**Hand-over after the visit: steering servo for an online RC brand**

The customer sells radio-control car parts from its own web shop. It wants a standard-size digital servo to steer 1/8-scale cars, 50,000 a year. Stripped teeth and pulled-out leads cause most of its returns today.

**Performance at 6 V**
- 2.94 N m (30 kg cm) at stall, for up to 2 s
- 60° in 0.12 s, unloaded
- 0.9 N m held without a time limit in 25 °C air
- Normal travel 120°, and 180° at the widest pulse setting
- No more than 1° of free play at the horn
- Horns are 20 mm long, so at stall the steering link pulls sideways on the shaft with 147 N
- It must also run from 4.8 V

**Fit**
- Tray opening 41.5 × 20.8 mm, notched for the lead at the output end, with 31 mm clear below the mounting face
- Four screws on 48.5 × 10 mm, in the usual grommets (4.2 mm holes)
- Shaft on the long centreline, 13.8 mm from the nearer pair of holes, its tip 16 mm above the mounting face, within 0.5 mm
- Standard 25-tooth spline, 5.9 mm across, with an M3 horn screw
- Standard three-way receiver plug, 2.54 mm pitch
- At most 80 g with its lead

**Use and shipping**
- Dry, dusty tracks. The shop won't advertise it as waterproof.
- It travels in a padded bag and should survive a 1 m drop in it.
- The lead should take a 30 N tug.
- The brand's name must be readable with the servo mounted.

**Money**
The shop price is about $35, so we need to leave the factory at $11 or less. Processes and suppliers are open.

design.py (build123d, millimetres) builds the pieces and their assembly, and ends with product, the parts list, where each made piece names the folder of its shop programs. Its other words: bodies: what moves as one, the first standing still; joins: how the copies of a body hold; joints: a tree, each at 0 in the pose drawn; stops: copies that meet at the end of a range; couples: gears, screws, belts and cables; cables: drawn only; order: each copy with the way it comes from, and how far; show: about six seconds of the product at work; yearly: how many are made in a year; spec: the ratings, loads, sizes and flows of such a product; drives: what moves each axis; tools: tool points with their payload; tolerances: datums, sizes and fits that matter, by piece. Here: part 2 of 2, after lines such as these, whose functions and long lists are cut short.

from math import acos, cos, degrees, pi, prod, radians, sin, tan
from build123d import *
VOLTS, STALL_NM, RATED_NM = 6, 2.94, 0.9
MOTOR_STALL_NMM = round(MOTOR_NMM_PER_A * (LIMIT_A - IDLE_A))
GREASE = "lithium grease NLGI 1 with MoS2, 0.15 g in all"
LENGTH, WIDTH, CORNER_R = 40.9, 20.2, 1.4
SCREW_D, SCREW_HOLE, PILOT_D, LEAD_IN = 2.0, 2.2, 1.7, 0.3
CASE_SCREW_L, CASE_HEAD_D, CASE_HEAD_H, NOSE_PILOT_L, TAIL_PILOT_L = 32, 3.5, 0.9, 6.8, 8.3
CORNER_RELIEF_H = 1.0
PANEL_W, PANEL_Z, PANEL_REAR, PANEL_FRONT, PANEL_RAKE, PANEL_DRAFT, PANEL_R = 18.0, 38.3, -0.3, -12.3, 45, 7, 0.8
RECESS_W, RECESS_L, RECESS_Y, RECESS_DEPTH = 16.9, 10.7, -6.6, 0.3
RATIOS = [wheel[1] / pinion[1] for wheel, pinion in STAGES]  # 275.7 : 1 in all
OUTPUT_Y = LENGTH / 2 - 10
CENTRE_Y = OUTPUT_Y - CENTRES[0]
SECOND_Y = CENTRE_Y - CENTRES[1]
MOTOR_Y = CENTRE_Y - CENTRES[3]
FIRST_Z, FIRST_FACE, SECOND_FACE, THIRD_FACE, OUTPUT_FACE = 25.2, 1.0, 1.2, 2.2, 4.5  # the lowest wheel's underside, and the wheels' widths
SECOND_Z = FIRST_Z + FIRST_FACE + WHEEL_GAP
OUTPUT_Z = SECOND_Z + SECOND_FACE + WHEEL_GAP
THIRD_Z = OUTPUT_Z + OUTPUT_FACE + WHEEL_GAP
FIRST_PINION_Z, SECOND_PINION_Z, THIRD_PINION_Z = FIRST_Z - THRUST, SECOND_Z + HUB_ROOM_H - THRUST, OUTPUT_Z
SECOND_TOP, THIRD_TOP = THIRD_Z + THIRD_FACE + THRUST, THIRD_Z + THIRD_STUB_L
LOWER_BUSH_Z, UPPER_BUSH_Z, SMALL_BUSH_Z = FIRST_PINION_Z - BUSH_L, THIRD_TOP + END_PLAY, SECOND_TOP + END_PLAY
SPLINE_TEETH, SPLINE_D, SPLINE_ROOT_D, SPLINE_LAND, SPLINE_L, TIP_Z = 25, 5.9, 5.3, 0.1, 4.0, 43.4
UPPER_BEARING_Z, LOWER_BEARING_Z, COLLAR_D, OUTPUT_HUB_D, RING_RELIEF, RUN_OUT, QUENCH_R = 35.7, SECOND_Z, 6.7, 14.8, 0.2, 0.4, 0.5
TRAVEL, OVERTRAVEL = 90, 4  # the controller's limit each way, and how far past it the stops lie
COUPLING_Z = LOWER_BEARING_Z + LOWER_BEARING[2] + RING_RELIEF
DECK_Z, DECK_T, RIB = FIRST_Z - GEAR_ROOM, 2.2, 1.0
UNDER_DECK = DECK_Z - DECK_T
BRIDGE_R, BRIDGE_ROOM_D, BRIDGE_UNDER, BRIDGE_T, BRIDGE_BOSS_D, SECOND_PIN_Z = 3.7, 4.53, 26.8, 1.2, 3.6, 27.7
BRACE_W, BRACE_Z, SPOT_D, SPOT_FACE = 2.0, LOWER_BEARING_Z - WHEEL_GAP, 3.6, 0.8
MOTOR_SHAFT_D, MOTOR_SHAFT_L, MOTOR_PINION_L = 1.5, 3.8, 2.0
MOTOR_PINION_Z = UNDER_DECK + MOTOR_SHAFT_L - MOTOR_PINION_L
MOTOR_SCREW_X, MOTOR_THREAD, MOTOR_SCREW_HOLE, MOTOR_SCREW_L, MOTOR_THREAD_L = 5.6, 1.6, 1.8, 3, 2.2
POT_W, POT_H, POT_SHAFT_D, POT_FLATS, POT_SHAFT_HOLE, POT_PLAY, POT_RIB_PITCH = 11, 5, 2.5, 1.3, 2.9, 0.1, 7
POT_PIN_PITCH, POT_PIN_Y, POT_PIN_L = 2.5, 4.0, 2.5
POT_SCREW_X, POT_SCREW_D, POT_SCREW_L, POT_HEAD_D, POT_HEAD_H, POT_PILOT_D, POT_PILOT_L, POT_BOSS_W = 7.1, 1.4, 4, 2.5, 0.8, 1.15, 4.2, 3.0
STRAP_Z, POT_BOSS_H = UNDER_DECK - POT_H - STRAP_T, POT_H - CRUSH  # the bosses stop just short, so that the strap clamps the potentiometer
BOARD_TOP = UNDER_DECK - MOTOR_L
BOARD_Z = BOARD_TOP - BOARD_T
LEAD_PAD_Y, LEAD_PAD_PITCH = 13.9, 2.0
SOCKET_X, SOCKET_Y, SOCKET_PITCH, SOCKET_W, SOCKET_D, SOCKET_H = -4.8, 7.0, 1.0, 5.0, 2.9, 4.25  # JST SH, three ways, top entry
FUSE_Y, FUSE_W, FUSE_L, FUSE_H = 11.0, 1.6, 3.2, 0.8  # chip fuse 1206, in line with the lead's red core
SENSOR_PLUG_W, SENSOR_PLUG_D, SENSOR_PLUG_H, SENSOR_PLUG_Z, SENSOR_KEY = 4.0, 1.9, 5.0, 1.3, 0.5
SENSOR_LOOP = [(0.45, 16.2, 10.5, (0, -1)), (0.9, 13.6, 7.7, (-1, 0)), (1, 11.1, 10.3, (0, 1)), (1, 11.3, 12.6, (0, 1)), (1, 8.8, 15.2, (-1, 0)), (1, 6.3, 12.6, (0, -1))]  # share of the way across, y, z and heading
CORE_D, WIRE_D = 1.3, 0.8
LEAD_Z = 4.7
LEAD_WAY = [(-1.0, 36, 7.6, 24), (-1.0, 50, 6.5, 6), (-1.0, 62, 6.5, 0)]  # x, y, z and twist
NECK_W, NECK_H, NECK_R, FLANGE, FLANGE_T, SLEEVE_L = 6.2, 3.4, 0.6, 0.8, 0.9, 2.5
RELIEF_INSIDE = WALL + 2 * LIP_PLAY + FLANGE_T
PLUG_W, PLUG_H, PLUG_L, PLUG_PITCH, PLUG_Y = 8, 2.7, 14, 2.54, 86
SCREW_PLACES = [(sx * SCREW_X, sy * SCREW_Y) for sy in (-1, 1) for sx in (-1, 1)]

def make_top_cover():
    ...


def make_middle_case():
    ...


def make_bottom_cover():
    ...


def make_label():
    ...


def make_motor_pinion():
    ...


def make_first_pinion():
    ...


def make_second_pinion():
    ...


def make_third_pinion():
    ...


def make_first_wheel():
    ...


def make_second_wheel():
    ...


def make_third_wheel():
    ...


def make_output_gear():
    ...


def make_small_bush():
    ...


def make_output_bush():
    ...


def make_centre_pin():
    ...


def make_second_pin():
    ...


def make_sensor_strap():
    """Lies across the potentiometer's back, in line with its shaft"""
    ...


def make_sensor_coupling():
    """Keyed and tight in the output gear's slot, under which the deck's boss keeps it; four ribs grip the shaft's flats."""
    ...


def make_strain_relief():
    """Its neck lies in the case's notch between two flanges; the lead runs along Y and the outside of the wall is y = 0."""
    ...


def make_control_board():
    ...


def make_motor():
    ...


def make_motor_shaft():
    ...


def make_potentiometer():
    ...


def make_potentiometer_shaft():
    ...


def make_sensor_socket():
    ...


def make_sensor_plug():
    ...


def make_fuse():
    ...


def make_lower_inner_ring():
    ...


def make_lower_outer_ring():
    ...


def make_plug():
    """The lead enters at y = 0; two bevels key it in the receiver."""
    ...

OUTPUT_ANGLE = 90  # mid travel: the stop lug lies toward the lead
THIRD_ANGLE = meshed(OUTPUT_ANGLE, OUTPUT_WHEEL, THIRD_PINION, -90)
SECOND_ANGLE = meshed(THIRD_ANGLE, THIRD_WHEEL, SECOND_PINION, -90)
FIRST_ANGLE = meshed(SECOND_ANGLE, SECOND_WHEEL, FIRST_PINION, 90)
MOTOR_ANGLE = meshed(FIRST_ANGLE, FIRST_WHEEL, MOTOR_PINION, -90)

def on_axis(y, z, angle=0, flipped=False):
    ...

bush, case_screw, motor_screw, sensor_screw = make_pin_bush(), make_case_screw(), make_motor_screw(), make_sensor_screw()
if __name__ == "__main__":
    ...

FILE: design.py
    assembly = Compound(children=[
        Location() * make_middle_case(),  # Middle case-1
        Location() * make_top_cover(),  # Top cover-1
        Location() * make_bottom_cover(),  # Bottom cover-1
        on_axis(RECESS_Y, PANEL_Z - RECESS_DEPTH) * make_label(),  # Label-1
        *[Location((x, y, CORNER_RELIEF_H), (180, 0, 0)) * case_screw for x, y in SCREW_PLACES],  # Case screw
        on_axis(OUTPUT_Y, OUTPUT_Z, OUTPUT_ANGLE) * make_output_gear(),  # Output gear-1
        on_axis(OUTPUT_Y, COUPLING_Z, OUTPUT_ANGLE) * make_sensor_coupling(),  # Sensor coupling-1
        on_axis(OUTPUT_Y, UPPER_BEARING_Z) * make_output_bush(),  # Output bush-1
        on_axis(OUTPUT_Y, LOWER_BEARING_Z) * make_lower_inner_ring(),  # Lower bearing inner ring-1
        on_axis(OUTPUT_Y, LOWER_BEARING_Z) * make_lower_outer_ring(),  # Lower bearing outer ring-1
        on_axis(CENTRE_Y, THIRD_Z, THIRD_ANGLE) * make_third_wheel(),  # Third wheel-1
        on_axis(CENTRE_Y, THIRD_TOP, THIRD_ANGLE, flipped=True) * make_third_pinion(),  # Third pinion-1
        on_axis(SECOND_Y, SECOND_Z, SECOND_ANGLE) * make_second_wheel(),  # Second wheel-1
        on_axis(SECOND_Y, SECOND_PINION_Z, SECOND_ANGLE) * make_second_pinion(),  # Second pinion-1
        on_axis(CENTRE_Y, FIRST_Z + FIRST_FACE, FIRST_ANGLE, flipped=True) * make_first_wheel(),  # First wheel-1
        on_axis(CENTRE_Y, FIRST_PINION_Z, FIRST_ANGLE) * make_first_pinion(),  # First pinion-1
        on_axis(CENTRE_Y, LOWER_BUSH_Z) * make_centre_pin(),  # Centre pin-1
        on_axis(SECOND_Y, SECOND_PIN_Z) * make_second_pin(),  # Second pin-1
        *[on_axis(CENTRE_Y, z) * bush for z in (LOWER_BUSH_Z, UPPER_BUSH_Z)],  # Pin bush
        on_axis(SECOND_Y, SMALL_BUSH_Z) * make_small_bush(),  # Small bush-1
        on_axis(MOTOR_Y, UNDER_DECK) * make_motor(),  # Motor-1
        on_axis(MOTOR_Y, UNDER_DECK) * make_motor_shaft(),  # Motor shaft-1
        on_axis(MOTOR_Y, MOTOR_PINION_Z, MOTOR_ANGLE) * make_motor_pinion(),  # Motor pinion-1
        *[Location((side * MOTOR_SCREW_X, MOTOR_Y, DECK_Z - SPOT_FACE)) * motor_screw for side in (-1, 1)],  # Motor screw
        on_axis(OUTPUT_Y, UNDER_DECK) * make_potentiometer(),  # Potentiometer-1
        on_axis(OUTPUT_Y, UNDER_DECK, OUTPUT_ANGLE) * make_potentiometer_shaft(),  # Potentiometer shaft-1
        on_axis(OUTPUT_Y, STRAP_Z) * make_sensor_strap(),  # Sensor strap-1
        *[Location((side * POT_SCREW_X, OUTPUT_Y, STRAP_Z), (180, 0, 0)) * sensor_screw for side in (-1, 1)],  # Sensor screw
        on_axis(0, BOARD_Z) * make_control_board(),  # Control board-1
        Location((SOCKET_X, SOCKET_Y, BOARD_TOP)) * make_sensor_socket(),  # Sensor socket-1
        Location((SOCKET_X, SOCKET_Y, BOARD_TOP + SENSOR_PLUG_Z)) * make_sensor_plug(),  # Sensor plug-1
        on_axis(FUSE_Y, BOARD_TOP) * make_fuse(),  # Fuse-1
        on_axis(LENGTH / 2, LEAD_Z) * make_strain_relief(),  # Strain relief-1
        on_axis(PLUG_Y, 0) * make_plug(),  # Plug-1
    ])


def made(folder, material, finish):
    return {"folder": folder, "material": material, "finish": finish}


def tapping_screw(name, diameter, length, grams):
    return {"bought": name, "material": "steel", "finish": "zinc steel", "grams": grams, "threads": [{"male": True, "d": diameter, "pitch": -0.6, "from": [0, 0, 0], "to": [0, 0, -length]}]}


def lead_core(k, finish):
    """One core of the lead, from its pad through the strain relief to the plug; k is -1, 0 or 1 across. The flat lead rises and twists a little."""
    along = [0, 1, 0]
    loose = [["case", [x + k * CORE_D * cos(radians(twist)), y, z + k * CORE_D * sin(radians(twist))], along] for x, y, z, twist in LEAD_WAY]
    return {"d": CORE_D, "finish": finish, "through": [["case", [k * (CORE_D + LEAD_PAD_PITCH) / 2, LEAD_PAD_Y, BOARD_TOP + CORE_D / 2], along], ["case", [k * CORE_D, LENGTH / 2 - RELIEF_INSIDE, LEAD_Z], along], ["case", [k * CORE_D, LENGTH / 2 + FLANGE_T + SLEEVE_L, LEAD_Z], along],
                                                       *loose, ["case", [k * PLUG_PITCH, PLUG_Y, PLUG_H / 2], along]]}


def sensor_wire(k, finish):
    """From a pin of the potentiometer to its plug. The loop lets the board be plugged in or out 20 mm under the case."""
    start, end = k * POT_PIN_PITCH, SOCKET_X + k * SOCKET_PITCH
    loop = [["case", [start + share * (end - start), y, z], [0, *heading]] for share, y, z, heading in SENSOR_LOOP]
    return {"d": WIRE_D, "finish": finish, "through": [["case", [start, OUTPUT_Y + POT_PIN_Y, UNDER_DECK - POT_H - POT_PIN_L], DOWN], *loop,
                                                       ["case", [end, SOCKET_Y, BOARD_TOP + SENSOR_PLUG_Z + SENSOR_PLUG_H], DOWN]]}


CASE_PLASTIC, GEAR_STEEL = ("PA6-GF30", "#45444b plastic"), "case-hardening steel 16MnCr5"
MOTOR = "brushed iron-core DC motor 17 x 20, 6 V, 23800 rpm, 17 mN m and 7.5 A at stall"
POTENTIOMETER = "servo potentiometer 11 mm, 5k linear, 220 deg, flatted shaft, with 30 mm wires"
OPEN = "ball bearing 686 open, 6 x 13 x 3.5"
UP, DOWN = [0, 0, 1], [0, 0, -1]

product = {
    "name": "Digital RC servo, standard size, 30 kg cm",
    "yearly": 50000,
    "pieces": {
        "Top cover": made("top_cover", *CASE_PLASTIC),
        "Middle case": made("middle_case", *CASE_PLASTIC),
        "Bottom cover": made("bottom_cover", *CASE_PLASTIC),
        "Label": made("label", "PET", "#d9842b plastic"),
        "Output gear": made("output_gear", GEAR_STEEL, "steel"),
        "Third wheel": made("third_wheel", GEAR_STEEL, "steel"),
        "Third pinion": made("third_pinion", GEAR_STEEL, "steel"),
        "Second wheel": made("second_wheel", GEAR_STEEL, "steel"),
        "Second pinion": made("second_pinion", GEAR_STEEL, "steel"),
        "First wheel": made("first_wheel", "brass C360", "brass"),
        "First pinion": made("first_pinion", GEAR_STEEL, "steel"),
        "Motor pinion": made("motor_pinion", "brass C360", "brass"),
        "Centre pin": made("centre_pin", "bearing steel 100Cr6", "steel"),
        "Second pin": made("second_pin", "bearing steel 100Cr6", "steel"),
        "Pin bush": made("pin_bush", "brass C360", "brass"),
        "Small bush": made("small_bush", "brass C360", "brass"),
        "Output bush": made("output_bush", "bronze CuSn8", "brass"),
        "Sensor strap": made("sensor_strap", "galvanised steel DX51D", "zinc steel"),
        "Sensor coupling": made("sensor_coupling", "acetal (POM)", "white plastic"),
        "Strain relief": made("strain_relief", "rubber NBR", "black rubber"),
        "Control board": made("control_board", "FR4", "green"),
        "Lower bearing inner ring": {"bought": OPEN, "material": "steel", "finish": "steel", "grams": 0.5},
        "Lower bearing outer ring": {"bought": OPEN, "material": "steel", "finish": "steel", "grams": 1.4},
        "Motor": {"bought": MOTOR, "material": "steel", "finish": "zinc steel", "grams": 24.7,
                  "threads": [{"male": False, "d": MOTOR_THREAD, "pitch": 0.35, "from": [side * MOTOR_SCREW_X, 0, 0], "to": [side * MOTOR_SCREW_X, 0, -MOTOR_THREAD_L]} for side in (-1, 1)]},
        "Motor shaft": {"bought": MOTOR, "material": "steel", "finish": "steel", "grams": 0.3},
        "Motor screw": {"bought": "ISO7045 M1.6x3"},
        "Potentiometer": {"bought": POTENTIOMETER, "material": "PBT-GF30", "finish": "black plastic", "grams": 1.2},
        "Potentiometer shaft": {"bought": POTENTIOMETER, "material": "brass", "finish": "brass", "grams": 0.5},
        "Sensor screw": tapping_screw("pan-head screw for plastics 1.4 x 4, cross recess", POT_SCREW_D, POT_SCREW_L, 0.06),
        "Sensor socket": {"bought": "board socket JST BM03B-SRSS-TB, 3 contacts at 1.0, keyed", "material": "PA6", "finish": "white plastic", "grams": 0.08},
        "Sensor plug": {"bought": "wire plug JST SHR-03V-S-B, 3 contacts at 1.0, keyed", "material": "PBT-GF30", "finish": "white plastic", "grams": 0.05},
        "Fuse": {"bought": "slow-blow chip fuse 1206, 3 A", "material": "FR4", "finish": "white plastic", "grams": 0.01},
        "Case screw": tapping_screw("low pan-head screw for plastics 2 x 32, cross recess", SCREW_D, CASE_SCREW_L, 0.7),
        "Plug": {"bought": "universal receiver plug, 3 contacts at 2.54, keyed, on its 22 AWG servo lead", "material": "PA6", "finish": "black plastic", "grams": 0.6},
    },
    "bodies": {
        "case": ["Middle case-1"],
        "output": ["Output gear-1", "Sensor coupling-1", "Potentiometer shaft-1", "Lower bearing outer ring-1"],
        "third gear": ["Third wheel-1", "Third pinion-1"],
        "second gear": ["Second wheel-1", "Second pinion-1"],
        "first gear": ["First wheel-1", "First pinion-1"],
        "rotor": ["Motor shaft-1", "Motor pinion-1"],
    },
    "joins": [
        *[[f"{gear} pinion-1", f"{gear} wheel-1", "press"] for gear in ("First", "Second", "Third")],
        ["Motor pinion-1", "Motor shaft-1", "press"],
        ["Sensor coupling-1", "Output gear-1", "press"],
        ["Lower bearing outer ring-1", "Output gear-1", "press"],
        ["Output bush-1", "Top cover-1", "press"],
        ["Sensor coupling-1", "Potentiometer shaft-1", "press"],
        ["Second pin-1", "Middle case-1", "press"],
        ["Pin bush-1", "Middle case-1", "press"],
        ["Pin bush-2", "Top cover-1", "press"],
        ["Small bush-1", "Top cover-1", "press"],
        ["Potentiometer-1", "Middle case-1", "press"],
        ["Sensor socket-1", "Control board-1", "solder"],
        ["Fuse-1", "Control board-1", "solder"],
        ["Sensor plug-1", "Sensor socket-1", "press"],
        ["Control board-1", "Motor-1", "solder"],
        ["Label-1", "Top cover-1", "glue"],
    ],
    # The motor's pinion is driven by its grip on the plain shaft alone, so its bore is held close.
    "tolerances": {"Motor pinion": {"features": [{"at": [0, 0, MOTOR_PINION_L / 2], "size": "H6", "ra": 0.8}]}},
    "joints": [
        {"name": "output", "type": "hinge", "on": "case", "moves": "output", "at": [0, OUTPUT_Y, OUTPUT_Z], "axis": UP, "range": [-TRAVEL, TRAVEL]},
        {"name": "third gear", "type": "hinge", "on": "case", "moves": "third gear", "at": [0, CENTRE_Y, THIRD_Z], "axis": UP},
        {"name": "second gear", "type": "hinge", "on": "case", "moves": "second gear", "at": [0, SECOND_Y, THIRD_Z], "axis": UP},
        {"name": "first gear", "type": "hinge", "on": "case", "moves": "first gear", "at": [0, CENTRE_Y, FIRST_Z], "axis": UP},
        {"name": "rotor", "type": "hinge", "on": "case", "moves": "rotor", "at": [0, MOTOR_Y, UNDER_DECK], "axis": UP},
    ],
    "stops": [{"joint": "output", "at": end, "between": ["Output gear-1", "Top cover-1"]} for end in (-TRAVEL - OVERTRAVEL, TRAVEL + OVERTRAVEL)],
    "couples": [
        {"follows": "third gear", "drive": "output", "ratio": -RATIOS[0], "between": ["Third pinion-1", "Output gear-1"]},
        {"follows": "second gear", "drive": "third gear", "ratio": -RATIOS[1], "between": ["Second pinion-1", "Third wheel-1"]},
        {"follows": "first gear", "drive": "second gear", "ratio": -RATIOS[2], "between": ["First pinion-1", "Second wheel-1"]},
        {"follows": "rotor", "drive": "first gear", "ratio": -RATIOS[3], "between": ["Motor pinion-1", "First wheel-1"]},
    ],
    # Holding 0.9 N m takes 1.4 A and may last. Unloaded the motor runs at 23000 rpm, or 500 deg/s at the output.
    "drives": [{"joint": "output", "by": ["Motor-1", "Motor shaft-1"], "rated": RATED_NM, "peak": STALL_NM, "speed": 500, "brake": False}],
    # The load is no weight on the spline but a sideways pull at the tip of a 20 mm horn, which is not fitted
    "tools": [{"on": "Output gear-1", "at": [0, OUTPUT_Y, TIP_Z], "payload_kg": 15}],
    # Rails: VBAT, 4.8 to 6 V, from the receiver by the lead's red and black cores (22 AWG): 0.4 A on average when holding the rated torque,
    # 2 A when lifting it and 6.5 A for 2 s at most, through a plug that bears 3 A for good and a slow-blow 3 A fuse on the board; +3V3, 10 mA, from the board's regulator.
    # Motor: H-bridge of two P and two N MOSFETs (12 A or more), through its two tabs, which are soldered into the board.
    # Potentiometer: three wires with a keyed plug, to +3V3, the controller's analogue input and ground. Command pulse: the white core.
    # The case has no vents. Holding the rated torque puts 1.6 W into the cold winding and 2 W into the hot one: about 100 C, at 37 K/W to a room of 25 C.
    # The controller reads a shunt and a thermistor on the motor: it cuts back to 1.4 A after 2 s of stall, and further from 90 C at the can
    "cables": [lead_core(-1, "white plastic"), lead_core(0, "#e5322d plastic"), lead_core(1, "black plastic"),
               sensor_wire(-1, "red plastic"), sensor_wire(0, "yellow plastic"), sensor_wire(1, "black plastic")],
    "order": [
        {"put": ["Middle case-1"]},
        {"put": ["Pin bush-1"], "from": UP, "travel": 10},
        {"put": ["Centre pin-1", "Second pin-1"], "from": UP, "travel": 15},
        {"group": "motor", "steps": [{"put": ["Motor-1", "Motor shaft-1"]}, {"put": ["Motor pinion-1"], "from": UP, "travel": 5}]},
        {"put": ["@motor"], "from": DOWN, "travel": 30},
        {"put": ["Motor screw-1", "Motor screw-2"], "from": UP, "travel": 10},  # with thread locker
        {"put": ["Potentiometer-1", "Potentiometer shaft-1"], "from": DOWN, "travel": 35},
        {"put": ["Sensor strap-1"], "from": DOWN, "travel": 25},
        {"put": ["Sensor screw-1", "Sensor screw-2"], "from": DOWN, "travel": 25},
        {"group": "first gear", "steps": [{"put": ["First wheel-1"]}, {"put": ["First pinion-1"], "from": UP, "travel": 5}]},
        {"put": ["@first gear"], "from": UP, "travel": 18, "grease": GREASE},  # on both pins, and on the teeth and end faces of each gear as it goes on
        {"group": "output", "steps": [
            {"put": ["Output gear-1"]},
            {"put": ["Sensor coupling-1"], "from": DOWN, "travel": 8},
            {"put": ["Lower bearing outer ring-1", "Lower bearing inner ring-1"], "from": DOWN, "travel": 5}]},
        {"put": ["@output"], "from": UP, "travel": 12, "grease": GREASE},  # also in its open bearing and on its upper seat
        {"group": "second gear", "steps": [{"put": ["Second wheel-1"]}, {"put": ["Second pinion-1"], "from": UP, "travel": 5}]},
        {"put": ["@second gear"], "from": UP, "travel": 18, "grease": GREASE},
        {"group": "third gear", "steps": [{"put": ["Third wheel-1"]}, {"put": ["Third pinion-1"], "from": DOWN, "travel": 5}]},
        {"put": ["@third gear"], "from": UP, "travel": 18, "grease": GREASE},
        {"group": "top", "steps": [
            {"put": ["Top cover-1"]},
            {"put": ["Pin bush-2", "Small bush-1"], "from": DOWN, "travel": 12},
            {"put": ["Output bush-1"], "from": DOWN, "travel": 14}]},
        {"put": ["@top"], "from": UP, "travel": 20},
        {"group": "board", "steps": [
            {"put": ["Control board-1"]},
            {"put": ["Sensor socket-1", "Fuse-1"], "from": UP, "travel": 5},  # placed and reflowed with the board's other parts
            {"put": ["Sensor plug-1"], "from": UP, "travel": 5}]},  # it hangs out of the case on the potentiometer's wires
        {"put": ["@board"], "from": DOWN, "travel": 20},
        {"put": ["Strain relief-1"], "from": DOWN, "travel": 8},  # it is threaded on the lead before that is soldered, and comes in with the board
        {"put": ["Plug-1"], "from": UP, "travel": 5},
        {"put": ["Bottom cover-1"], "from": DOWN, "travel": 8},
        {"put": [f"Case screw-{k}" for k in range(1, 5)], "from": DOWN, "travel": 36},
        {"put": ["Label-1"], "from": UP, "travel": 8},
    ],
    "show": [{"move": {"output": 60}, "seconds": 1.2}, {"move": {"output": -60}, "seconds": 2}, {"move": {"output": 30}, "seconds": 1}, {"move": {"output": -20}, "seconds": 0.8}, {"move": {"output": 0}, "seconds": 1}],
    "spec": {
        "grams": 71.1,
        "volts": VOLTS,
        "mates": [["Output gear-1", "M3"]],
        "work": [{"drive": "rotor", "by": "motor", "out": "output", "travel": 120, "newtons": 1000 * STALL_NM, "rated": MOTOR_STALL_NMM}],
        "loads": [{"joint": "output", "newton_metres": STALL_NM}, {"on": "Output gear-1", "newtons": 147, "way": [1, 0, 0], "at": [0, OUTPUT_Y, TIP_Z - SPLINE_L / 2]}],
    },
}
